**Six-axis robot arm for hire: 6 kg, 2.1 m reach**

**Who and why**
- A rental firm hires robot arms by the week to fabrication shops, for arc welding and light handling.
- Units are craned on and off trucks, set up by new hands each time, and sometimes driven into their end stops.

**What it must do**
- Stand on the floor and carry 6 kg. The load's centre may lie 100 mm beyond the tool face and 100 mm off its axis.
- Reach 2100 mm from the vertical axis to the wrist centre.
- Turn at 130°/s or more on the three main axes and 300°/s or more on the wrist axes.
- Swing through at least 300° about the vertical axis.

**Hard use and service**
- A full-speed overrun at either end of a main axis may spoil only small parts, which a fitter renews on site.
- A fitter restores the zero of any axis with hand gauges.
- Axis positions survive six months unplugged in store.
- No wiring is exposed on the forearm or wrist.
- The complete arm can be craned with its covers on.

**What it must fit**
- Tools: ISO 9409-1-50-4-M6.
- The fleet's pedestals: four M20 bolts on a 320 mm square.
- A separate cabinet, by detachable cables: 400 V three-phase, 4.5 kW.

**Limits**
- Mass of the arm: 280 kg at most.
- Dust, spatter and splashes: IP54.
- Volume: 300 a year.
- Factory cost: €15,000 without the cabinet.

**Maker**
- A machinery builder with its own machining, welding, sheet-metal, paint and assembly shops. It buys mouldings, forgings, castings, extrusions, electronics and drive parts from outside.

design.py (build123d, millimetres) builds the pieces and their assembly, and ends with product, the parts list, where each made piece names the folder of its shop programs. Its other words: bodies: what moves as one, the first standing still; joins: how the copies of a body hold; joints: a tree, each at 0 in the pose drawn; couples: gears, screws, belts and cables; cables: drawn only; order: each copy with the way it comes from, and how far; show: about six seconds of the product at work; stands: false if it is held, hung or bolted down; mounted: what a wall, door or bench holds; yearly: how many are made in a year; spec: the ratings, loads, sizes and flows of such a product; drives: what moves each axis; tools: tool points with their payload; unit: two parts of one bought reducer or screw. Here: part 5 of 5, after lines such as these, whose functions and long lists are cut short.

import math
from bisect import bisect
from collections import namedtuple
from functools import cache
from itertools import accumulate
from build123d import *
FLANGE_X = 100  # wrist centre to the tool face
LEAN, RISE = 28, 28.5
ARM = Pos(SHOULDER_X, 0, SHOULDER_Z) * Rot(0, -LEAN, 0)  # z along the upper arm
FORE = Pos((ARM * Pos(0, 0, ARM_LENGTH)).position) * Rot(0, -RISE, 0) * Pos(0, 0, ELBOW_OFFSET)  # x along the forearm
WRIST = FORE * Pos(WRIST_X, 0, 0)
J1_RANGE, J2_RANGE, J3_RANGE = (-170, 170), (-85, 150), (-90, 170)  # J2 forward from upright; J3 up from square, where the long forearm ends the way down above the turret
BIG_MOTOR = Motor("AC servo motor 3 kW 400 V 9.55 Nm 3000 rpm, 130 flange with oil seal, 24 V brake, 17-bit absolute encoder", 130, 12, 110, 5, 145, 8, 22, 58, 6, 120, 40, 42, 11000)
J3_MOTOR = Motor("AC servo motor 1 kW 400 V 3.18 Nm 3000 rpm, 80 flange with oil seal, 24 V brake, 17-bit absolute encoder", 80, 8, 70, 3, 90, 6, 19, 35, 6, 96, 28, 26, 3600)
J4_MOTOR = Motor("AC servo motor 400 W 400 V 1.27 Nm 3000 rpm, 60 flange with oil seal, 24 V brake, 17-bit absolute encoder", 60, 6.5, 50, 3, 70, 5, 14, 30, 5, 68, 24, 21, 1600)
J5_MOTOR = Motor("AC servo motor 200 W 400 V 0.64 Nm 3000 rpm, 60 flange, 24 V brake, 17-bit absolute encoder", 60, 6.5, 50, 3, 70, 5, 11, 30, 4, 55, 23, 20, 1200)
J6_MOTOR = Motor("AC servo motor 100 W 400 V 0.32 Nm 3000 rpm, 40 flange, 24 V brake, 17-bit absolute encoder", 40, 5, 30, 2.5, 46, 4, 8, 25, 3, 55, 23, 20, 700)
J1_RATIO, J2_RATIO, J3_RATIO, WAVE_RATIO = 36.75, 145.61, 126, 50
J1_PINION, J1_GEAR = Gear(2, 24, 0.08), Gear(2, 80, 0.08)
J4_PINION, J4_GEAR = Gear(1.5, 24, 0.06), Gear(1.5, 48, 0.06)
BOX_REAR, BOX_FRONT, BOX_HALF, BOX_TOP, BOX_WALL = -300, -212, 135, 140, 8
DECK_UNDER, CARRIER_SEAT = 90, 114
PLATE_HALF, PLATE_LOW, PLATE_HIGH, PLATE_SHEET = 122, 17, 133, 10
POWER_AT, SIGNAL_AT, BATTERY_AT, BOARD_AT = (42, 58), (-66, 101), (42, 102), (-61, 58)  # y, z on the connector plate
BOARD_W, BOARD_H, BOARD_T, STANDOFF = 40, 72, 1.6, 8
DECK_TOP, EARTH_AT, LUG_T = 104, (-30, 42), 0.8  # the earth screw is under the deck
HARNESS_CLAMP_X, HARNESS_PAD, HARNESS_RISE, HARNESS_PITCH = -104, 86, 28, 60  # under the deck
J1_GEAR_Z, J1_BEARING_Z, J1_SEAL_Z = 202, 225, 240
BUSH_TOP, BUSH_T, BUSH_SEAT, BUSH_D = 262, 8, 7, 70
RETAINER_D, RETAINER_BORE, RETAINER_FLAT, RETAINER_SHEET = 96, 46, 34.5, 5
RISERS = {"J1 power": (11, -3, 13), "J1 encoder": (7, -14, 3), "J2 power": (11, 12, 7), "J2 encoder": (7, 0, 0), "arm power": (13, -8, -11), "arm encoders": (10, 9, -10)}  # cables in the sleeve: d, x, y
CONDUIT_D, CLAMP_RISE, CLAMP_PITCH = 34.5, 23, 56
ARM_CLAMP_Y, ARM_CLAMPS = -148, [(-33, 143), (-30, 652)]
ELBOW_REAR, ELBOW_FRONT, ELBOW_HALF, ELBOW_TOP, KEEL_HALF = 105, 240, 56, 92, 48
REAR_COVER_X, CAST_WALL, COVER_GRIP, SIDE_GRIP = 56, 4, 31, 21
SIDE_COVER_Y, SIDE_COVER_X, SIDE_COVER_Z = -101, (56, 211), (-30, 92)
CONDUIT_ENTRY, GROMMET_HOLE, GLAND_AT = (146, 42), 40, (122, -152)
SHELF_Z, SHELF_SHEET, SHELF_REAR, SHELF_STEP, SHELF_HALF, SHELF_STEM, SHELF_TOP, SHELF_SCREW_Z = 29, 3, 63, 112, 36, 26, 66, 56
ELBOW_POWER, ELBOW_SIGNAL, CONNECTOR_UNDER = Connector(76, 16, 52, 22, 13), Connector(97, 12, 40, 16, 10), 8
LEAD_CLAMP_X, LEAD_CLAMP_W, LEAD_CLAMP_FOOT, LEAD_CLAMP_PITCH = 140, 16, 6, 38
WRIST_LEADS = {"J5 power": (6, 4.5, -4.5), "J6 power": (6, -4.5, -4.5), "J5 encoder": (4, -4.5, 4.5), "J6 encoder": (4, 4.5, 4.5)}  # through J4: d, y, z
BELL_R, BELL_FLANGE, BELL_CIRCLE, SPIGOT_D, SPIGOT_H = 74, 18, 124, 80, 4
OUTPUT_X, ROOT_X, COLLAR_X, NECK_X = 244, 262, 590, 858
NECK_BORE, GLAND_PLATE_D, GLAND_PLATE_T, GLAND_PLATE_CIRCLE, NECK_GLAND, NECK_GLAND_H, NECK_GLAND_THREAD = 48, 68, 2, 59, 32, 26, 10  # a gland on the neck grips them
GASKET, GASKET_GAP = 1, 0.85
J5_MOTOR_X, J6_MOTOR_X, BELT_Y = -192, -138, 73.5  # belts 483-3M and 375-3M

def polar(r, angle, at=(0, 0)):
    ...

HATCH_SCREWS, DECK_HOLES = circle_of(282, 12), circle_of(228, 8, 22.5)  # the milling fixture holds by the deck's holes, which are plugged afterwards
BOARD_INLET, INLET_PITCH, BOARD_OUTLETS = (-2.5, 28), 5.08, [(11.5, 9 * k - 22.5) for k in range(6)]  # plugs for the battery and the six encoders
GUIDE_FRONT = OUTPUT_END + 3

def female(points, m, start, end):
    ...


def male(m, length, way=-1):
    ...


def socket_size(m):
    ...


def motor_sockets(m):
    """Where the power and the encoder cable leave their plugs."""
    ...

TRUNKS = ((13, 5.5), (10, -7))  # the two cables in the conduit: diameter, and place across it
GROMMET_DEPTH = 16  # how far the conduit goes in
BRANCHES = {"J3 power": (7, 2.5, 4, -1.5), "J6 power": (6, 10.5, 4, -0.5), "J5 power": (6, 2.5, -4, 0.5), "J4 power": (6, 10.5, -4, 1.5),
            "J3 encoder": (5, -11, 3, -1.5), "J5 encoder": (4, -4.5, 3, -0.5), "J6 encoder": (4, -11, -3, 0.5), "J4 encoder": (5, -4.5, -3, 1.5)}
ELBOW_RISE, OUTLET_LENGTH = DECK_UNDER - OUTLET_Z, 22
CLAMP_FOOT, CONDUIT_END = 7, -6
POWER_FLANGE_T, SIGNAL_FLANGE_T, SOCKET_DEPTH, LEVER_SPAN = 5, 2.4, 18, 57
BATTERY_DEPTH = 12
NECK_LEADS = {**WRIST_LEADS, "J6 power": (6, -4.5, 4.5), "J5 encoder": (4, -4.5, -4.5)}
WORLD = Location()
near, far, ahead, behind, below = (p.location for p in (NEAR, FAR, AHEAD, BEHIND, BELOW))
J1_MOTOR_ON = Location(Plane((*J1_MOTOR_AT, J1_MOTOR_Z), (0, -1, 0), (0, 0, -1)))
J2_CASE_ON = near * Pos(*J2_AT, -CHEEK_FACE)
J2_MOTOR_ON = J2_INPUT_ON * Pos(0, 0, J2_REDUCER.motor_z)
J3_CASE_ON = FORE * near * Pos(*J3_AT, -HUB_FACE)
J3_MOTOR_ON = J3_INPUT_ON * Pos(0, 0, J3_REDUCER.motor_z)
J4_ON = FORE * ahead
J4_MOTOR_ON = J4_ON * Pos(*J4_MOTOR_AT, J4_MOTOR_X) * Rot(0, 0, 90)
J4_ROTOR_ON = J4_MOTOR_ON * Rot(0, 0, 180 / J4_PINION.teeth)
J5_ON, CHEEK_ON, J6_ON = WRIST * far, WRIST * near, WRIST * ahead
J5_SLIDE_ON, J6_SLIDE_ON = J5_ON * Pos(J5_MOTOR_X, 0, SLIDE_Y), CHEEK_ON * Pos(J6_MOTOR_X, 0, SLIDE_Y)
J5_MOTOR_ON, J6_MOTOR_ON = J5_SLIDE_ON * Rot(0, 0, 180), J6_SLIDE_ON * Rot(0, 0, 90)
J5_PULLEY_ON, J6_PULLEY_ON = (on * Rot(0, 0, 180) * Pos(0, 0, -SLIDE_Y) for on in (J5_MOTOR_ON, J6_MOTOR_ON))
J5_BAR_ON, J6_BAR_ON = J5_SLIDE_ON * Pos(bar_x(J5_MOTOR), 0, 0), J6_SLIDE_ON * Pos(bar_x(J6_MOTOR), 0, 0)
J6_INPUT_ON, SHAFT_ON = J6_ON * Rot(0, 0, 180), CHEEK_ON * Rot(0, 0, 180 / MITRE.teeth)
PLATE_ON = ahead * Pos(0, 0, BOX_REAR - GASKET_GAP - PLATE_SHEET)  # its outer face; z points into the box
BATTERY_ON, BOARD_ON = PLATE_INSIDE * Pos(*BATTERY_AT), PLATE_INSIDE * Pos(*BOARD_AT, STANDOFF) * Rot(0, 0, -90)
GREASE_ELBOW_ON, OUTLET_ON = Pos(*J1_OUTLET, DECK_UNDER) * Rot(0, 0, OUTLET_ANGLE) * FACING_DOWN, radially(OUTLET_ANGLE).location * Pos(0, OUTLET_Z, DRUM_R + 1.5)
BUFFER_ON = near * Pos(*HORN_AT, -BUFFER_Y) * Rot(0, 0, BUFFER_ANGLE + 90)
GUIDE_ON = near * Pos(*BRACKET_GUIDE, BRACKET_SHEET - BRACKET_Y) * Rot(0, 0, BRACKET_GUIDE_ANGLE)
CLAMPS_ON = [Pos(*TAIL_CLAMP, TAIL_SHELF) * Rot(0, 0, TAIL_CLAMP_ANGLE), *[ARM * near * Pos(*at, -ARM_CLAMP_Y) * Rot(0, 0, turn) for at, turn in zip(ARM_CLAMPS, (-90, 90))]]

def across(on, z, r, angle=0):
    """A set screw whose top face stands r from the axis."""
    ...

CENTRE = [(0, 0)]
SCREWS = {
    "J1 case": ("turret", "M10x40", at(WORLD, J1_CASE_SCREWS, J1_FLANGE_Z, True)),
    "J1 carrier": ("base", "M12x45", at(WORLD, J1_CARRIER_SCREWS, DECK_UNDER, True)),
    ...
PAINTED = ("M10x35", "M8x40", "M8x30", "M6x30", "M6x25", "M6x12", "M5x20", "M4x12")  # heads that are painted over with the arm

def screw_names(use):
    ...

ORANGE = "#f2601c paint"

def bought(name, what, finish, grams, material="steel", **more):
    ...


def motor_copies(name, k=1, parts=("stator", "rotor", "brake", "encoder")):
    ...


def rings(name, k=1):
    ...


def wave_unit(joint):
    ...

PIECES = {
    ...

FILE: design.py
    **bought("Eye bolt", "lifting eye bolt DIN 580 M12", "chrome", 180, threads=male(12, 20.5)), "Lifting plug": {"bought": "ISO4026 M12x12", "finish": ORANGE},
    **bought("J1 buffer", "polyurethane sleeve 90 Shore A, 30 x 25 x 16", "black rubber", 4, "TPU"), **bought("J3 buffer", "flanged polyurethane sleeve 90 Shore A, 24 x 18 x 23", "#f2601c plastic", 6, "TPU"),
    **bought("J2 buffer", "polyurethane end pad 90 Shore A, for square tube 25 x 3", "#f2601c plastic", 4, "TPU"),
    **bought("Conduit clamp", "end clamp for NW 29 conduit, with a two-hole seal", ORANGE, 60, "aluminium"), **bought("Conduit guide", "sliding guide for NW 29 conduit", ORANGE, 50, "aluminium"),
    **bought("Conduit grommet", "sealed bulkhead fitting M40 x 1.5 for NW 29 conduit, IP66, with a slit eight-hole insert", "black plastic", 16, "PA6", threads=male(40, GROMMET_DEPTH + 5)),
    **bought("Grommet nut", "lock nut M40 x 1.5", "black plastic", 4, "PA6", threads=female(CENTRE, 40, -CAST_WALL, -CAST_WALL - 6)),
    **bought("Harness clamp", "split cable clamp with a six-hole rubber insert", "black plastic", 55, "PA6"),
    **bought("Grease elbow", "swivel push-in elbow M6 for a 6 tube", "brass", 8, "brass", threads=male(6, 5)),
    **bought("Grease outlet", "push-in adapter M10 for a 6 tube, tapped M6", ORANGE, 7, "brass", threads=male(10, 13) + female(CENTRE, 6, 0, -10)),
    **bought("Blanking plug", "blanking plug for an 8.5 hole", "black rubber", 1, "rubber NBR"),
    **bought("Earth terminal", "ring terminal M5, 4 to 6 mm2", "tinned copper", 1, "copper"), "Tension screw": {"bought": "ISO4017 M4x20"},
    **bought("Grease nipple", "grease nipple DIN 71412 A M6", "zinc steel", 3, threads=male(6, 5.5)), "Grease plug": {"bought": "ISO4026 M6x8"},
    **bought("Cable gland", "cable gland M20 x 1.5 with a two-hole insert", "black plastic", 12, "PA6", threads=male(20, 9)),
    **bought("Power socket", "bulkhead connector size 24B, keyed, six modules + PE: 6 poles 40 A 690 V, 12 poles 16 A 500 V, 24 poles 10 A 250 V, for motors and brakes", "grey paint", 420, "aluminium"),
    **bought("Encoder socket", "bayonet receptacle MIL-DTL-26482, shell 20, 41 poles 7.5 A, shielded, for encoders", "grey paint", 45, "aluminium"),
    **bought("Elbow power socket", "panel socket, keyed, 36 crimp poles at 4.2 pitch, 9 A 600 V", "white plastic", 22, "PA6"),
    **bought("Elbow power plug", "latching plug, keyed, 36 crimp poles at 4.2 pitch, 9 A 600 V", "white plastic", 20, "PA6"),
    **bought("Elbow encoder socket", "shielded panel socket, keyed, 36 crimp poles at 3 pitch, 3 A", "grey plastic", 12, "PA6"),
    **bought("Elbow encoder plug", "shielded latching plug, keyed, 36 crimp poles at 3 pitch, 3 A", "grey plastic", 10, "PA6"),
    **bought("Lead clamp", "split cable clamp with a four-hole rubber insert", "black plastic", 20, "PA6"),
    **bought("Guide tube bush", "flanged polymer bush 22 x 25 x 15", "white plastic", 3, "acetal (POM)"),
    **bought("Neck gland", "cable gland M32 x 1.5, IP68, with a slit four-hole insert", "black plastic", 24, "PA6", threads=male(NECK_GLAND, NECK_GLAND_THREAD, 1)),
    **bought("Neck gland nut", "lock nut M32 x 1.5", "black plastic", 3, "PA6", threads=female(CENTRE, NECK_GLAND, GLAND_PLATE_T, GLAND_PLATE_T + 6)),
    **bought("Battery pack", "encoder battery 3.6 V, two ER14505 lithium primary cells in a panel holder with lead and plug", "blue plastic", 55, "ABS"),
    **bought("Standoff", "hexagon spacer M3 x 8, male-female", "brass", 2, "brass", threads=male(3, 4) + female(CENTRE, 3, STANDOFF, 2)),
    **bought("Dowel 10x20", "hardened and ground diamond locating pin, shank 10 p6 x 10, head 9.96 x 10", "steel", 10), **bought("Dowel 8x16", "hardened and ground diamond locating pin, shank 8 p6 x 8, head 7.96 x 8", "steel", 5),
    **bought("Dowel 6x16", "hardened and ground diamond locating pin, shank 6 p6 x 8, head 5.96 x 8", "steel", 3),
    "Set screw M4x6": {"bought": "ISO4026 M4x6"}, "Set screw M3x4": {"bought": "ISO4026 M3x4"},

    **{f"Screw {size}": {"bought": f"ISO4762 {size}", "finish": ORANGE if size in PAINTED else "blackened steel"} for _, size, _ in SCREWS.values()},
}

FIXED = ("stator", "brake", "encoder")
ELBOW_SOCKETS, ELBOW_PLUGS = ([f"Elbow {kind} {half}-1" for kind in ("power", "encoder")] for half in ("socket", "plug"))
BODIES = {
    "base": ["Base-1"],
    "turret": ["Turret-1", "J1 reducer case-1", "J1 gear bearing outer ring-1", "J1 wave washer-1", "J1 shaft seal-1", "Cable bush-1", "Bush retainer-1", "J1 case O-ring-1", "J1 stop pin-1", "J1 buffer-1", *motor_copies("3 kW", 1, FIXED), *motor_copies("3 kW", 2, FIXED),
               "3 kW motor O-ring-1", "3 kW motor O-ring-2", "3 kW motor oil seal-1", "3 kW motor oil seal-2", "Eye bolt-1", "Eye bolt-2", "Lifting plug-1", "Conduit bracket-1", "Conduit clamp-1", "Conduit guide-1", "J2 crush tube-1", "J2 buffer-1", "J2 reducer case-1", "J2 case O-ring-1",
               "Grease nipple-1", "Grease nipple-2", *[f"Grease plug-{k}" for k in (1, 2, 3)]],
    "J1 input": ["J1 reducer input-1", "J1 centre gear-1", "J1 gear bearing inner ring-1"],
    "J1 rotor": ["3 kW motor rotor-1", "J1 pinion-1", "Pinion washer-1"],
    "J2 rotor": ["3 kW motor rotor-2", "J2 reducer input gear-1"],
    "upper arm": ["Upper arm-1", "J2 reducer carrier-1", "J2 carrier O-ring-1", "Dowel 10x20-2", "J3 reducer carrier-1", "J3 carrier O-ring-1", "Dowel 8x16-1", "Conduit clamp-2", "Conduit clamp-3", "Grease plug-4", "Grease plug-5"],
    "elbow": ["Elbow housing-1", "J3 reducer case-1", "J3 case O-ring-1", *motor_copies("J3", 1, FIXED), "J3 motor O-ring-1", *motor_copies("J4", 1, FIXED), "J4 motor O-ring-1", "J4 circular spline-1", "J4 case O-ring-1",
              "Guide tube bearing outer ring-1", "Elbow rear cover-1", "Rear cover gasket-1", "Elbow side cover-1", "Side cover gasket-1", "Conduit grommet-1", "Cable gland-1",
              "Connector shelf-1", *ELBOW_SOCKETS, *ELBOW_PLUGS, "Lead clamp-1",
              "Grease nipple-3", "Grease nipple-4", "Grease plug-6", "Grommet nut-1", "J3 motor oil seal-1", "J4 motor oil seal-1", "J4 shaft seal-1", "J3 stop pin-1", "J3 stop pin-2", "J3 buffer-1", "J3 buffer-2"],
    "J3 rotor": ["J3 motor rotor-1", "J3 reducer input gear-1"],
    "J4 input": ["J4 wave generator-1", "J4 gear-1"],
    "J4 rotor": ["J4 motor rotor-1", "J4 pinion-1", "Set screw M4x6-1"],
    "forearm": ["J4 flexspline-1", "J4 output O-ring-1", "J4 output flange-1", "Guide tube-1", "Guide tube bearing inner ring-1", "Forearm extension-1", "Forearm tube-1", "Dowel 6x16-1", "Dowel 6x16-2", "Dowel 6x16-3", "Wrist housing-1",
                "Wrist cover-1", "Wrist cover-2", "Wrist gasket-1", "Wrist gasket-2", "J5 motor slide-1", "J6 motor slide-1", "Tension bar-1", "Tension bar-2", "Tension screw-1", "Tension screw-2",
                *motor_copies("J5", 1, FIXED), *motor_copies("J6", 1, FIXED), "J5 belt-1", "J6 belt-1", "J5 circular spline-1", "J5 bearing outer ring-1", "J5 wave washer-1",
                "Guide tube bush-1", "Guide tube bush-2", "Lead guide-1", "Gland plate-1", "Neck gland-1", "Neck gland nut-1"],
    "J5 input": ["J5 wave generator-1", "Key-1", "Driven pulley-1", "Set screw M4x6-2"],
    "J5 rotor": ["J5 motor rotor-1", "J5 motor pulley-1", "Set screw M3x4-1"],
    "tilting body": ["Tilting body-1", "J5 flexspline-1", "Trunnion-1", "J5 bearing inner ring-1", "Shaft bearing outer ring-1", "Shaft bearing outer ring-2", "J6 circular spline-1", "J6 cap-1", "J6 shaft seal-1",
                     "Bevel shaft seal-1", "Grease plug-8", "Grease plug-9"],
    "J6 input": ["J6 wave generator-1", "Mitre shim-2", "Mitre key-2", "Mitre gear-2", "Set screw M4x6-5"],
    "bevel shaft": ["Bevel shaft-1", "Shaft bearing inner ring-1", "Shaft bearing inner ring-2", "Mitre gear-1", "Set screw M4x6-4", "Driven pulley-2", "Set screw M4x6-3",
                    "Mitre shim-1", "Mitre key-1", "Key-2", "Pulley spacer-1"],
    "J6 rotor": ["J6 motor rotor-1", "J6 motor pulley-1", "Set screw M3x4-2"],
    "tool flange": ["Tool flange-1", "J6 flexspline-1"],
}
for use, (body, _, _) in SCREWS.items():
    BODIES[body] += screw_names(use)


def point(on, *p):
    return [round(v, 3) for v in (on * Pos(*p)).position]


def way(on, *v):
    return [round(a - b, 6) for a, b in zip((on * Pos(*v)).position, on.position)]


def hinge(name, on, moves, frame, z=0, sense=1, **more):
    return {"name": name, "type": "hinge", "on": on, "moves": moves, "at": point(frame, 0, 0, z), "axis": way(frame, 0, 0, sense), **more}


def put(copies, on, travel, sense=1, **more):
    """It comes along the frame's z."""
    return {"put": [copies] if isinstance(copies, str) else copies, "from": way(on, 0, 0, sense), "travel": travel, **more}


def fasten(use, travel=0):
    _, size, places = SCREWS[use]
    return put(screw_names(use), places[0], travel or int(size.split("x")[1]) + 30)


def along(on, *moves):
    return [way(on, *move) for move in moves]


def fasten_beside(use, travel):
    """Screws that lie beside the forearm's tube come in from above and below."""
    names, places = screw_names(use), SCREWS[use][2]
    high = [(FORE.inverse() * place).position.Z > 0 for place in places]
    return [{"put": [name for name, h in zip(names, high) if h == (s > 0)], "path": along(FORE, (travel, 0, 0), (0, 0, s * 150))} for s in (1, -1)]


def group(name, first, *steps):
    return {"group": name, "steps": [{"put": [first] if isinstance(first, str) else first}, *steps]}


def tighten(copy, on, angle=0):
    return put(copy, across(on, 0, 0, angle), 20)


def wrist_drive(name, k, motor_x, pulley_on, slide_on, bar_on):
    """The belt's wide end goes over the flanged pulley; the motor then carries it onto the driven one."""
    return [group(f"{name} motor", motor_copies(name), put(f"{name} motor slide-1", slide_on, 40), fasten(f"{name} motor"), put(f"{name} motor pulley-1", slide_on, 30), tighten(f"Set screw M3x4-{k}", pulley_on),
                  put(f"Tension bar-{k}", bar_on, 20), put(f"Tension screw-{k}", across(bar_on, 0, 0, 180), 30), {"put": [f"{name} belt-1"], "path": along(slide_on, (motor_x, 0, 0), (0, 0, 30))}),
            put(f"@{name} motor", slide_on, 130), fasten(f"{name} slide")]


PLUGS = [f"Blanking plug-{k + 1}" for k in range(len(DECK_HOLES))]
ORDER = [
    {"put": ["Base-1"]}, put("Cable sleeve-1", WORLD, 260, -1), put(PLUGS, WORLD, 80), put("Dowel 10x20-1", WORLD, 70),
    # The reducer's centre shaft comes loose with it, and stands on the anvil while its bearing is pressed on.
    group("J1 centre shaft", "J1 reducer input-1", put("J1 centre gear-1", WORLD, 45), fasten("J1 gear"), put(rings("J1 gear bearing"), WORLD, 20)),
    group("J1 reducer", ["J1 reducer case-1", "J1 reducer carrier-1"], put("@J1 centre shaft", WORLD, 30), put("J1 case O-ring-1", WORLD, 80), put("J1 carrier O-ring-1", WORLD, 15, -1)),
    group("turret", "Turret-1", put("J1 shaft seal-1", WORLD, 100, -1), put("J1 wave washer-1", WORLD, 100, -1), put("@J1 reducer", WORLD, 90, -1), fasten("J1 case")),
    put("@turret", WORLD, 160), fasten("J1 carrier"), put(["Earth terminal-1", "Grease elbow-1", "Harness clamp-1"], WORLD, 110, -1), fasten("earth", 110), fasten("harness clamp", 110),
    put("Grease outlet-1", OUTLET_ON, 40), put("Grease plug-7", OUTLET_ON, 20), put("Cable bush-1", WORLD, 30), put("Bush retainer-1", WORLD, 30), fasten("retainer"),
    group("J1 motor", motor_copies("3 kW", 1), put("3 kW motor oil seal-1", J1_MOTOR_ON, 70), put("3 kW motor O-ring-1", J1_MOTOR_ON, 70), put("J1 pinion-1", J1_MOTOR_ON, 65), put("Pinion washer-1", J1_MOTOR_ON, 10), fasten("J1 pinion")),
    put(["Grease nipple-1", "Grease plug-1", "Grease plug-2", "Grease plug-3"], WORLD, 170), put("@J1 motor", WORLD, 90), fasten("J1 motor"), put(["Eye bolt-1", "Eye bolt-2", "Lifting plug-1"], WORLD, 40),
    group("J1 stop", "J1 stop pin-1", put("J1 buffer-1", WORLD, 30, -1)), put("@J1 stop", WORLD, 170), fasten("J1 stop", 70),
    group("J2 reducer", ["J2 reducer case-1", "J2 reducer carrier-1"], put("J2 case O-ring-1", near, 15, -1), put("J2 carrier O-ring-1", near, 15), put("Dowel 10x20-2", near, 25)),
    put("@J2 reducer", near, 60), fasten("J2 case"), put("Grease nipple-2", far, 60),
    group("J2 motor", motor_copies("3 kW", 2), put("3 kW motor oil seal-2", near, 70), put("3 kW motor O-ring-2", near, 70), put("J2 reducer input gear-1", near, 65), fasten("J2 input", 100)),
    put("@J2 motor", far, 190), fasten("J2 motor"), group("J2 stop", "J2 crush tube-1", put("J2 buffer-1", BUFFER_ON * behind, 15)), put("@J2 stop", near, 40), fasten("J2 stop"),
    put("Upper arm-1", near, 80), fasten("J2 carrier"), put(["Grease plug-4", "Grease plug-5"], near, 70),
    group("J3 reducer", ["J3 reducer case-1", "J3 reducer carrier-1"], put("J3 case O-ring-1", near, 15, -1), put("J3 carrier O-ring-1", near, 15), put("Dowel 8x16-1", near, 25)),
    group("J3 motor", motor_copies("J3"), put("J3 motor oil seal-1", near, 45), put("J3 motor O-ring-1", near, 45), put("J3 reducer input gear-1", near, 45), fasten("J3 input")),
    group("J4 reducer", wave_unit("J4"), put("J4 case O-ring-1", J4_ON, 50, -1), put("J4 gear-1", J4_ON, 25, -1), fasten("J4 gear")),
    group("J4 motor", motor_copies("J4"), put("J4 motor oil seal-1", J4_ON, 40), put("J4 motor O-ring-1", J4_ON, 40), put("J4 pinion-1", J4_ON, 35), tighten("Set screw M4x6-1", J4_ROTOR_ON, 180)),
    group("J4 output", "J4 output flange-1", put("Guide tube-1", J4_ON, 110), put("Guide tube bush-2", J4_ON, 20), put("Dowel 6x16-1", J4_ON, 20)),
    # The guide tube is pressed into its bearing against an anvil sleeve from the open rear; the seal and the J4 motor follow from there.
    group("elbow", "Elbow housing-1", put(["J3 stop pin-1", "J3 stop pin-2"], near, 90), fasten("J3 stops", 70), put(["J3 buffer-1", "J3 buffer-2"], near, 40), put("@J3 reducer", near, 60), fasten("J3 case"),
          put(["Grease nipple-3", "Grease nipple-4", "Grease plug-6", "Cable gland-1"], far, 60), put("@J3 motor", far, 120), fasten("J3 motor"),
          put(rings("Guide tube bearing"), J4_ON, 75), put("@J4 reducer", J4_ON, 70), fasten("J4 case"), put("J4 output O-ring-1", J4_ON, 20), put("@J4 output", J4_ON, 100), fasten("J4 output"),
          put("J4 shaft seal-1", J4_ON, 90, -1), put("Guide tube bush-1", J4_ON, 90, -1), {"put": ["@J4 motor"], "path": along(FORE, (-45, 0, 0), (0, 0, 30), (-160, 0, 0))}, fasten("J4 motor", 125)),
    put("@elbow", far, 60), fasten("J3 carrier"),
    group("shelf", "Connector shelf-1", put(ELBOW_SOCKETS, FORE, 20), fasten("elbow sockets"), put("Lead clamp-1", FORE, 20, -1), fasten("lead clamp")),
    {"put": ["@shelf"], "path": along(FORE, (0, 0, 5.5), (-130, 0, 0))}, fasten("shelf", 120),
    put("Forearm extension-1", J4_ON, 30), *fasten_beside("root", 100), put("Dowel 6x16-2", J4_ON, 20),
    put("Lead guide-1", J4_ON, 20), put("Forearm tube-1", J4_ON, 30), *fasten_beside("collar", 100), put("Dowel 6x16-3", J4_ON, 20),
    group("neck gland", "Gland plate-1", put("Neck gland-1", J4_ON, 20, -1), put("Neck gland nut-1", J4_ON, 20)), put("@neck gland", J4_ON, 40), fasten("gland plate"),
    put("Wrist housing-1", J4_ON, 40), *fasten_beside("neck", -50),
    put("Tilting body-1", J6_ON, 120), put(wave_unit("J5"), J5_ON, 50), fasten("J5 case"), fasten("J5 output"),
    # The bevel shaft takes its inner bearing on the bench, and stands on the anvil while the outer one is pressed in by both rings.
    group("bevel shaft", "Bevel shaft-1", put(rings("Shaft bearing", 1), CHEEK_ON, 60)),
    group("trunnion", "Trunnion-1", put(rings("J5 bearing"), CHEEK_ON, 45, -1), put("Bevel shaft seal-1", CHEEK_ON, 25, -1), put("@bevel shaft", CHEEK_ON, 65, -1), put(rings("Shaft bearing", 2), CHEEK_ON, 25),
          put("Mitre shim-1", CHEEK_ON, 20, -1), put("Mitre key-1", across(SHAFT_ON, 0, 0), 10), put("Mitre gear-1", CHEEK_ON, 20, -1), tighten("Set screw M4x6-4", SHAFT_ON),
          put("Pulley spacer-1", CHEEK_ON, 25), put("Key-2", across(SHAFT_ON, 0, 0), 10)),
    put("J5 wave washer-1", CHEEK_ON, 30), put("@trunnion", CHEEK_ON, 65), fasten("trunnion"),
    group("J6 reducer", wave_unit("J6"), put("Mitre shim-2", J6_ON, 20, -1), put("Mitre key-2", across(J6_INPUT_ON, 0, 0), 10), put("Mitre gear-2", J6_ON, 20, -1), tighten("Set screw M4x6-5", J6_INPUT_ON)),
    put("@J6 reducer", J6_ON, 65), fasten("J6 case"), put("J6 cap-1", J6_ON, 45), fasten("cap"), put("J6 shaft seal-1", J6_ON, 15), put("Tool flange-1", J6_ON, 20), fasten("flange"),
    put("Grease plug-8", WRIST, 30), put("Grease plug-9", WRIST, 30, -1), put("Key-1", across(J5_ON, 0, 0), 10),
    put("Driven pulley-1", J5_ON, 25), tighten("Set screw M4x6-2", J5_ON), put("Driven pulley-2", CHEEK_ON, 25), tighten("Set screw M4x6-3", SHAFT_ON),
    *wrist_drive("J5", 1, J5_MOTOR_X, J5_PULLEY_ON, J5_SLIDE_ON, J5_BAR_ON), *wrist_drive("J6", 2, J6_MOTOR_X, J6_PULLEY_ON, J6_SLIDE_ON, J6_BAR_ON),
    put("Wrist gasket-1", CHEEK_ON, 30), put("Wrist cover-1", CHEEK_ON, 30), fasten("near cover"), put("Wrist gasket-2", J5_ON, 30), put("Wrist cover-2", J5_ON, 30), fasten("far cover"),
    # The side cover goes on first, on its two front screws; its plugs are mated from the open rear, and the rear cover comes last.
    put("Rear cover gasket-1", J4_ON, 60, -1), put("Side cover gasket-1", near, 50),
    group("side cover", "Elbow side cover-1", put("Conduit grommet-1", near, 30), put("Grommet nut-1", near, 50, -1)), put("@side cover", near, 50), fasten("side cover, front"),
    {"put": ELBOW_PLUGS, "path": along(FORE, (0, 0, 22), (-90, 0, 0))}, {"put": ["Elbow rear cover-1"], "path": along(FORE, (0, 0.5, 0), (-30, 0, 0), (0, 0, 10), (-30, 0, 0))}, fasten("rear cover"), fasten("side cover, rear"),
    put("Conduit bracket-1", near, 30), fasten("bracket"), put("Conduit clamp-1", WORLD, 80), fasten("tail clamp", 70),
    put(["Conduit guide-1", "Conduit clamp-2", "Conduit clamp-3"], near, 70), fasten("guide"), fasten("arm clamps"),
    group("plate", "Connector plate-1", put(["Power socket gasket-1", "Socket gasket-1", "Battery lid gasket-1"], PLATE_ON, 10, -1), put(["Power socket-1", "Encoder socket-1", "Battery lid-1"], PLATE_ON, 50, -1),
          fasten("power socket", 60), fasten("encoder socket"), fasten("battery lid", 60), put([f"Standoff-{k}" for k in (1, 2, 3, 4)], PLATE_ON, 15), put("Battery board-1", PLATE_ON, 20), fasten("board"),
          put("Battery pack-1", PLATE_ON, 20), fasten("battery")),
    put("Plate gasket-1", PLATE_ON, 20, -1), put("@plate", PLATE_ON, 40, -1), fasten("plate", 70), put("Bottom gasket-1", WORLD, 20, -1), put("Bottom cover-1", WORLD, 20, -1), fasten("bottom cover"),
]

# The cabinet is left out. Its rails, at the two sockets of the base:
#   servo channels 1 and 2: 400 V three-phase, 8 A rated, 24 A peak each; channel 3: 2.7 A, 8 A peak
#   servo channels 4 to 6: 400 V three-phase, 1.5, 0.9 and 0.6 A rated, three times that at peak
#   brakes: 24 V from the safety board, one output each: 0.9 A (J1, J2), 0.5 A (J3), 0.3 A (J4 to J6)
#   encoders: 5 V from each channel, 0.15 A, with a serial pair; 3.6 V, 0.1 mA each from the battery board in the base
#   the stop buttons and the gate open the safety board's two channels, which take the torque off and drop the brakes
#   protective earth: 6 mm2 from the power socket to its own screw in the base, and one core of each power cable to its motor
# Motor, brake and thermistor share the power cable of their axis; each encoder has a shielded one:
#   in the power socket, the phases of J1 and J2 take the 40 A poles, those of J3 to J6 the 16 A poles, brakes and thermistors the 10 A poles
#   all six cables of the base are torsion cables for 360 degrees a metre; from the clamp under the deck they lie in a slack, greased loop
#     and rise through the sleeve to the bush on the turret: 0.8 m between the clamps, 215 degrees a metre at the ends of J1
#   J1, J2: 4 x 2.5 + 4 x 0.5 mm2, from the sockets through the sleeve in J1
#   J3 to J6: two trunks through the sleeve, then the conduit through the upper arm; they enter the elbow as eight leads, which arch, 130 to 215 long, to two keyed plugs on the shelf:
#     32 of the power connector's 36 poles take phases, earths, brakes and thermistors, and 28 of the other's 36 the encoders and their shields
#   J3: 4 x 0.75 + 4 x 0.25 mm2 from the shelf's sockets down the neck and out of the gland; J4: 4 x 0.5 + 4 x 0.14 mm2 inside the elbow
#   J5, J6: the same, as torsion cables for 360 degrees a metre. They are gripped by the clamp under the shelf and by the gland on the forearm's neck, so no twist reaches a plug;
#     between these they slide in the guide tube's two bushes and the collar's ring: 690 mm, 283 degrees a metre at the ends of J4
POWER, SIGNAL = "black rubber", "dark grey rubber"
UP, DOWN, FORWARD, BACK, AWAY = (0, 0, 1), (0, 0, -1), (1, 0, 0), (-1, 0, 0), (0, 1, 0)
PLUG_X = BOX_REAR - 2 * GASKET_GAP - PLATE_SHEET + SOCKET_DEPTH
BOX_X = BOX_REAR - GASKET_GAP


def run(body, on, *stations):
    """Places and headings in a frame that stands on a body."""
    return [[body, point(on, *p), way(on, *Vector(*heading).normalized())] for p, heading in stations]


def cable(d, finish, *runs):
    return {"d": d, "finish": finish, "through": [station for stations in runs for station in stations]}


def power_plug(body, on, m, heading=BACK):
    """The plugs swivel; heading is the cable's as it arrives."""
    (r, z), s = motor_sockets(m)[0], socket_size(m)
    return run(body, on, ((r - s / 2 * round(heading[0]), -s / 2 * round(heading[1]), z - 0.7 * s * (1 + round(heading[2]))), heading))


def encoder_plug(body, on, m, heading=BACK):
    (r, z), s = motor_sockets(m)[1], socket_size(m)
    return run(body, on, ((r - s / 2 * round(heading[0]), -0.4 * s * round(heading[1]), z - s / 2), heading))


LOOP_Z, LOOP_BEND = 40, 50
LOOP = [(-19.5, -52.5, 47, -70), (55, -105, LOOP_Z, 0), (110, -50, LOOP_Z, 90), (110, 50, LOOP_Z, 90), (55, 105, LOOP_Z, 180), (0, LOOP_BEND, LOOP_Z, 270)]  # the bundle's middle: x, y, z, heading


def riser(name, finish, pole, *onward):
    """From its poles in a socket to the clamp, round the slack loop and up the sleeve; it twists with J1 between clamp and bush."""
    d, x, y = RISERS[name]
    level = HARNESS_PAD - HARNESS_RISE + y
    clamped = run("base", WORLD, ((PLUG_X, *pole), FORWARD), *[((HARNESS_CLAMP_X + dx, x, level), FORWARD) for dx in (-60, -10, 10)])
    slack = run("base", WORLD, *[((*polar(x, heading + 90, p), z + y), (*polar(1, heading), 0)) for *p, z, heading in LOOP], ((x, y, LOOP_Z + LOOP_BEND), UP))
    return cable(d, finish, clamped, slack, run("turret", WORLD, ((x, y, BUSH_TOP - BUSH_SEAT), UP), ((x, y, BUSH_TOP + RETAINER_SHEET), UP)), *onward)


def trunk(name, y, aside):
    """Over the turret's back into the conduit."""
    x = RISERS[name][1]
    return (run("turret", WORLD, ((x - 44, y, BUSH_TOP + 49), (-1, -0.1, 0)), ((-101, y - 2, 274), (-0.6, 0, -0.8)), ((-134, y - 2, 224), (-0.75, 0, -0.66)))
            + run("turret", CLAMPS_ON[0], ((-10, aside, CLAMP_RISE), (1, -0.3, -0.1))))


def in_arm(aside):
    """From the lower conduit through the hollow arm to the upper one."""
    (x0, z0), (x1, z1), y = *ARM_CLAMPS, ARM_CLAMP_Y - CLAMP_RISE
    return run("upper arm", ARM, ((x0 + aside, y, z0 + 10), UP), ((x0, y + 22 + aside, z1 - 90), UP), ((x1 - aside, y, z1 - 10), (0, -0.2, 1)))


def in_conduit(on, body, *xs):
    return run(body, on, *[((x, 0, CLAMP_RISE), (math.copysign(1, xs[-1] - xs[0]), 0, 0)) for x in xs])


def pole_row(name):
    """Its connector, and its place across the shelf."""
    c = ELBOW_POWER if "power" in name else ELBOW_SIGNAL
    return c, BRANCHES[name][3] * c.pitch


def bent(d, *corners):
    """Places and headings of a lead that runs straight from corner to corner, in bends of over three diameters."""
    points, r = [Vector(*p) for p in corners], 3.1 * d
    ways = [(b - a).normalized() for a, b in zip(points, points[1:])]
    stations = [(points[0], ways[0])]
    for p, a, b in zip(points[1:], ways, ways[1:]):
        half = math.radians(a.get_angle(b)) / 2
        stations += [(p - a * r * math.tan(half), a), (p + (b - a).normalized() * r * (1 / math.cos(half) - 1), a + b), (p + b * r * math.tan(half), b)]
    return [*stations, (points[-1], ways[-1])]


def branch(name):
    """From the conduit's end through the window, and in an arch down into its plug."""
    (d, dx, dz, _), (c, y) = BRANCHES[name], pole_row(name)
    x, z, plug = CONDUIT_ENTRY[0] + dx, CONDUIT_ENTRY[1] + dz, SHELF_Z + SHELF_SHEET + c.high
    top, finish = (plug + 24, POWER) if c is ELBOW_POWER else (plug + 21, SIGNAL)
    arch = bent(d, (x, SIDE_COVER_Y - GASKET_GAP + GROMMET_DEPTH, z), (x, y, z), (x - (top - z) / 2, y, top), (c.x, y, top), (c.x, y, plug))
    return cable(d, finish, run("elbow", FORE, *arch))


def from_socket(name, *stations):
    c, y = pole_row(name)
    return run("elbow", FORE, ((c.x, y, SHELF_Z + SHELF_SHEET - CONNECTOR_UNDER), DOWN), *stations)


def wrist_lead(name, bow):
    """From its socket through the clamp, the guide tube and the collar's ring, and in a bow to the gland on the neck."""
    (_, y, z), (_, y1, z1), end = WRIST_LEADS[name], NECK_LEADS[name], NECK_X + SPIGOT_H
    level = pole_row(name)[0].x + SHELF_Z + SHELF_SHEET - CONNECTOR_UNDER - z
    return (from_socket(name, *[((x, y, z), FORWARD) for x in (level, LEAD_CLAMP_X + LEAD_CLAMP_W / 2)])
            + run("forearm", FORE, *[(p, FORWARD) for p in ((GUIDE_FRONT + 10, y, z), ((GUIDE_FRONT + COLLAR_X) / 2, y, z - 20), (COLLAR_X, y, z), ((COLLAR_X + NECK_X) / 2, *bow),
                                                             (end - NECK_GLAND_H, y1, z1), (end + NECK_GLAND_THREAD, y1, z1))]))


def neck_lead(name, x, at_gland):
    """From its socket past the J4 motor to the gland."""
    gland = (GLAND_AT[0] + at_gland, GLAND_AT[1])
    return from_socket(name, (((pole_row(name)[0].x + x) / 2, -28, -7), (1, -0.3, -0.25)), ((x, -35.5, -38), DOWN), ((x, -34, -80), DOWN), ((gland[0] + 4, -26, -122), (-0.2, 0.25, -1)),
                       ((gland[0], 6, gland[1]), AWAY), ((gland[0], KEEL_HALF + 20, gland[1]), AWAY))


CABLES = [
    riser("J1 power", POWER, (POWER_AT[0] - 8, POWER_AT[1] + 8), power_plug("turret", J1_MOTOR_ON, BIG_MOTOR, (0, 0, -1))),
    riser("J1 encoder", SIGNAL, (SIGNAL_AT[0] - 4, SIGNAL_AT[1] + 8), run("turret", WORLD, ((-46, 10, 345), UP), ((-38, 10, 408), (0.15, 0, 1))), encoder_plug("turret", J1_MOTOR_ON, BIG_MOTOR)),
    riser("J2 power", POWER, (POWER_AT[0] + 16, POWER_AT[1] + 4), run("turret", WORLD, ((24, 24, 330), (0.45, 0.45, 1))), power_plug("turret", J2_MOTOR_ON, BIG_MOTOR, (-1, 0, 0.2))),
    riser("J2 encoder", SIGNAL, (SIGNAL_AT[0] + 5, SIGNAL_AT[1] + 7), run("turret", WORLD, ((22, 8, 345), (0.3, 0.3, 1)), ((62, 66, 392), (0.5, 1, 0)), ((100, 140, 376), (1, 0.6, 0))), encoder_plug("turret", J2_MOTOR_ON, BIG_MOTOR)),
    riser("arm power", POWER, (POWER_AT[0] - 36, POWER_AT[1] - 8), trunk("arm power", -11, TRUNKS[0][1])),
    riser("arm encoders", SIGNAL, (SIGNAL_AT[0] + 7, SIGNAL_AT[1] - 3), trunk("arm encoders", -26, TRUNKS[1][1])),
    # As J2 swings forward, this conduit slides through the guide and draws up to 41 mm from its rear loop; it is drawn fast to the turret there
    cable(CONDUIT_D, "black plastic", in_conduit(CLAMPS_ON[0], "turret", CONDUIT_END, 2), run("turret", WORLD, ((-160, -208, 207), (0.85, -0.55, 0)), ((-75, -222, 213), (0.95, 0.25, 0.1))), in_conduit(GUIDE_ON, "turret", -2, 2),
          run("turret", WORLD, ((137, -222, 418), (0.1, 0.3, 0.95))), in_conduit(CLAMPS_ON[1], "upper arm", 2, CONDUIT_END)),
    *[cable(d, finish, in_arm(aside)) for (d, aside), finish in zip(TRUNKS, (POWER, SIGNAL))],
    cable(CONDUIT_D, "black plastic", in_conduit(CLAMPS_ON[2], "upper arm", CONDUIT_END, 4),
          run("elbow", FORE, ((83, -220, -53), (0.5, 0.1, 0.85)), ((CONDUIT_ENTRY[0], SIDE_COVER_Y - 3, CONDUIT_ENTRY[1]), AWAY), ((CONDUIT_ENTRY[0], SIDE_COVER_Y + GROMMET_DEPTH - 1, CONDUIT_ENTRY[1]), AWAY))),
    *[branch(name) for name in BRANCHES],
    cable(7, POWER, neck_lead("J3 power", 126, -3.5), run("elbow", FORE, ((84, 112, -164), (-1, 0, -0.3))), power_plug("elbow", J3_MOTOR_ON, J3_MOTOR, (0, 0, 1))),
    cable(5, SIGNAL, neck_lead("J3 encoder", 146, 3.5), run("elbow", FORE, ((92, 122, -160), (-1, 0.1, -0.3))), encoder_plug("elbow", J3_MOTOR_ON, J3_MOTOR)),
    cable(6, POWER, from_socket("J4 power", *bent(6, (ELBOW_POWER.x, 19, 24), (ELBOW_POWER.x, 28, -17), (119, 28, -17), (119, 7, -17))[1:-2]), power_plug("elbow", J4_MOTOR_ON, J4_MOTOR, AWAY)),
    cable(5, SIGNAL, from_socket("J4 encoder", ((83.5, 10, 2), (-1.7, -1.2, -1))), encoder_plug("elbow", J4_MOTOR_ON, J4_MOTOR)),
    cable(6, POWER, wrist_lead("J5 power", (9, -19)), power_plug("forearm", J5_MOTOR_ON, J5_MOTOR)),
    cable(4, SIGNAL, wrist_lead("J5 encoder", (-16, -10)), encoder_plug("forearm", J5_MOTOR_ON, J5_MOTOR)),
    cable(6, POWER, wrist_lead("J6 power", (-3, -14)), run("forearm", WRIST, ((-215, -5, 38), FORWARD), ((-175, -5, 38), FORWARD)), power_plug("forearm", J6_MOTOR_ON, J6_MOTOR, (-0.4, -1, 0))),
    cable(4, SIGNAL, wrist_lead("J6 encoder", (14, -9)), run("forearm", WRIST, ((-215, 28, 40), (1, 0.2, 0)), ((-153, 37, 41), FORWARD)), encoder_plug("forearm", J6_MOTOR_ON, J6_MOTOR)),
    cable(4, "yellow rubber", run("base", WORLD, ((PLUG_X, POWER_AT[0] + 48, POWER_AT[1] + 8), FORWARD), ((-170, 52, 72), (1, -0.15, 0)), ((-90, 44, 76), (1, -0.05, 0.1)), ((EARTH_AT[0] - 14, EARTH_AT[1], DECK_UNDER - 2.8), (1, 0, 0.2)))),
    *[cable(1.6, finish, run("base", WORLD, ((BOX_X + BATTERY_DEPTH, BATTERY_AT[0] - 48 + 2 * s, BATTERY_AT[1]), FORWARD), ((BOX_X + 40 + 2 * s, -22, 80), (0, -0.7, -1))),
            run("base", BOARD_ON, ((BOARD_INLET[0] + INLET_PITCH * (s > 0), BOARD_INLET[1], BOARD_T + 8), DOWN))) for finish, s in (("red rubber", -1), ("black rubber", 1))],
    *[cable(2, "white rubber", run("base", BOARD_ON, ((x, y, BOARD_T), UP)), run("base", WORLD, ((BOX_X + 38, BOARD_AT[0] + y / 2 - 4, 68), UP), ((PLUG_X, SIGNAL_AT[0] - 4 + y / 3.6, SIGNAL_AT[1] - 9 + abs(y) / 12), BACK))) for x, y in BOARD_OUTLETS],
    cable(6, "white plastic", run("base", GREASE_ELBOW_ON, ((14, 0, ELBOW_RISE), FORWARD)), run("base", OUTLET_ON, ((0, 0, -OUTLET_LENGTH), UP))),  # J1's grease outlet
]

product = {
    "name": "Six-axis industrial robot arm, 6 kg, 2100 mm",
    "yearly": 300,
    "pieces": PIECES,
    "bodies": BODIES,
    "joins": [[a, b, "press"] for a, b in (
        ("Cable sleeve-1", "Base-1"), ("Cable bush-1", "Turret-1"), *[(plug, "Base-1") for plug in PLUGS],
        ("Guide tube-1", "J4 output flange-1"), ("J1 shaft seal-1", "Turret-1"), ("J6 shaft seal-1", "J6 cap-1"),
        ("J4 shaft seal-1", "Elbow housing-1"), ("Bevel shaft seal-1", "Trunnion-1"), *[(f"Guide tube bush-{k}", "Guide tube-1") for k in (1, 2)],
        *[(f"{name} motor oil seal-{k}", f"{name} motor stator-{k}") for name, k in (("3 kW", 1), ("3 kW", 2), ("J3", 1), ("J4", 1))],
        ("J1 buffer-1", "J1 stop pin-1"), ("J2 buffer-1", "J2 crush tube-1"), *[(f"J3 buffer-{k}", f"J3 stop pin-{k}") for k in (1, 2)],
        ("J1 gear bearing inner ring-1", "J1 reducer input-1"), ("J5 bearing inner ring-1", "Trunnion-1"),
        ("Guide tube bearing inner ring-1", "Guide tube-1"), ("Guide tube bearing outer ring-1", "Elbow housing-1"),
        *[(f"Shaft bearing inner ring-{k}", "Bevel shaft-1") for k in (1, 2)], *[(f"Shaft bearing outer ring-{k}", "Trunnion-1") for k in (1, 2)],
        ("Dowel 10x20-1", "Base-1"), ("Dowel 10x20-2", "J2 reducer carrier-1"), ("Dowel 8x16-1", "J3 reducer carrier-1"),
        ("Dowel 6x16-1", "J4 output flange-1"), ("Dowel 6x16-2", "Forearm extension-1"), ("Dowel 6x16-3", "Forearm tube-1"))] + [[*pair, "snap"] for pair in zip(ELBOW_PLUGS, ELBOW_SOCKETS)],
    "joints": [
        hinge("J1", "base", "turret", WORLD, 150, range=list(J1_RANGE)),
        hinge("J2", "turret", "upper arm", J2_CASE_ON, 0, -1, range=[end + LEAN for end in J2_RANGE]),
        hinge("J3", "upper arm", "elbow", J3_CASE_ON, range=[end - RISE + LEAN for end in J3_RANGE]),
        hinge("J4", "elbow", "forearm", J4_ON, 240, range=[-195, 195]),
        hinge("J5", "forearm", "tilting body", J5_ON, range=[-135, 135]),
        hinge("J6", "tilting body", "tool flange", J6_ON, 72, range=[-360, 360]),
        hinge("J1 input", "turret", "J1 input", WORLD, J1_GEAR_Z), hinge("J1 rotor", "turret", "J1 rotor", J1_MOTOR_ON, 0, -1),
        hinge("J2 rotor", "turret", "J2 rotor", J2_MOTOR_ON, 0, -1), hinge("J3 rotor", "elbow", "J3 rotor", J3_MOTOR_ON),
        hinge("J4 input", "elbow", "J4 input", J4_ON, 210), hinge("J4 rotor", "elbow", "J4 rotor", J4_MOTOR_ON),
        hinge("J5 input", "forearm", "J5 input", J5_ON, 60), hinge("J5 rotor", "forearm", "J5 rotor", J5_MOTOR_ON),
        hinge("J6 input", "tilting body", "J6 input", J6_ON, 42), hinge("bevel shaft", "tilting body", "bevel shaft", CHEEK_ON, 46), hinge("J6 rotor", "forearm", "J6 rotor", J6_MOTOR_ON)],
    "couples": [
        {"follows": "J1 input", "drive": "J1", "ratio": -J1_RATIO, "between": ["J1 reducer input-1", "J1 reducer carrier-1"], "unit": True},
        {"follows": "J1 rotor", "drive": "J1 input", "ratio": -J1_GEAR.teeth / J1_PINION.teeth, "between": ["J1 pinion-1", "J1 centre gear-1"]},
        {"follows": "J2 rotor", "drive": "J2", "ratio": J2_RATIO, "between": ["J2 reducer input gear-1", "J2 reducer carrier-1"], "unit": True},
        {"follows": "J3 rotor", "drive": "J3", "ratio": -J3_RATIO, "between": ["J3 reducer input gear-1", "J3 reducer carrier-1"], "unit": True},
        *[{"follows": f"{j} input", "drive": j, "ratio": -WAVE_RATIO, "between": [f"{j} wave generator-1", f"{j} flexspline-1"], "unit": True} for j in ("J4", "J5", "J6")],
        {"follows": "J4 rotor", "drive": "J4 input", "ratio": -J4_GEAR.teeth / J4_PINION.teeth, "between": ["J4 pinion-1", "J4 gear-1"]},
        {"follows": "J5 rotor", "drive": "J5 input", "between": ["J5 motor pulley-1", "Driven pulley-1"], "belt": "J5 belt-1"},
        {"follows": "bevel shaft", "drive": "J6 input", "ratio": -1, "between": ["Mitre gear-1", "Mitre gear-2"]},
        {"follows": "J6 rotor", "drive": "bevel shaft", "between": ["J6 motor pulley-1", "Driven pulley-2"], "belt": "J6 belt-1"}],  # J5 turns this belt too
    # rated: motor x ratio x efficiency, or the reducer's rating if that is less; rpm at full speed, where the motors allow 4500 (J1 to J3) and 6000
    # peak: for stops and the folded arm; stretched out, the controller holds the tool to 20 m/s2, which tilts the main bearings of J1 and J4 with 2200 and 500 Nm of their 2450 and 580
    "drives": [
        {"joint": "J1", "by": motor_copies("3 kW", 1)[:2], "rated": 930, "peak": 2450, "speed": 160, "brake": True},  # 9.55 x 122.5 x 0.8; 3270 rpm
        {"joint": "J2", "by": motor_copies("3 kW", 2)[:2], "rated": 1100, "peak": 3000, "speed": 150, "brake": True},  # 9.55 x 145.61 x 0.8; 3640 rpm
        {"joint": "J3", "by": motor_copies("J3")[:2], "rated": 320, "peak": 960, "speed": 160, "brake": True},  # 3.18 x 126 x 0.8; 3360 rpm
        {"joint": "J4", "by": motor_copies("J4")[:2], "rated": 76, "peak": 216, "speed": 340, "brake": True},  # 1.27 x 100 x 0.7; 5670 rpm
        {"joint": "J5", "by": motor_copies("J5")[:2], "rated": 25, "peak": 56, "speed": 340, "brake": True},  # 0.64 x 60 x 0.7; 3400 rpm
        {"joint": "J6", "by": motor_copies("J6")[:2], "rated": 12, "peak": 34, "speed": 520, "brake": True, "with": "J5"}],  # 0.32 x 60 x 0.65; 5200 rpm
    "tools": [{"on": "Tool flange-1", "at": point(WRIST, FLANGE_X, 0, 0), "payload_kg": 6}],
    "cables": CABLES,
    "order": ORDER,

    "show": [
        {"move": {"J1": -35, "J2": 62, "J3": 8, "J5": 64}, "seconds": 1.4},
        {"move": {"J2": 72, "J3": 4, "J5": 50, "J6": 90}, "seconds": 0.6},
        {"move": {"J1": 20, "J2": 30, "J3": 15, "J4": 120, "J5": -75, "J6": -180}, "seconds": 1.3},
        {"move": {"J1": 75, "J2": 60, "J3": -5, "J4": 0, "J5": 54, "J6": 200}, "seconds": 1.4},
        {"move": {"J1": 0, "J2": 0, "J3": 0, "J5": 0, "J6": 0}, "seconds": 1.4}],
    "stands": False,
    "mounted": ["Base-1"],
    "spec": {"grams": 225000,
             "volts": 400, "watts": 4500, "ip": 54, "mates": [["Tool flange-1", "PCD 50"], ["Base-1", "holes 320"]]},
}
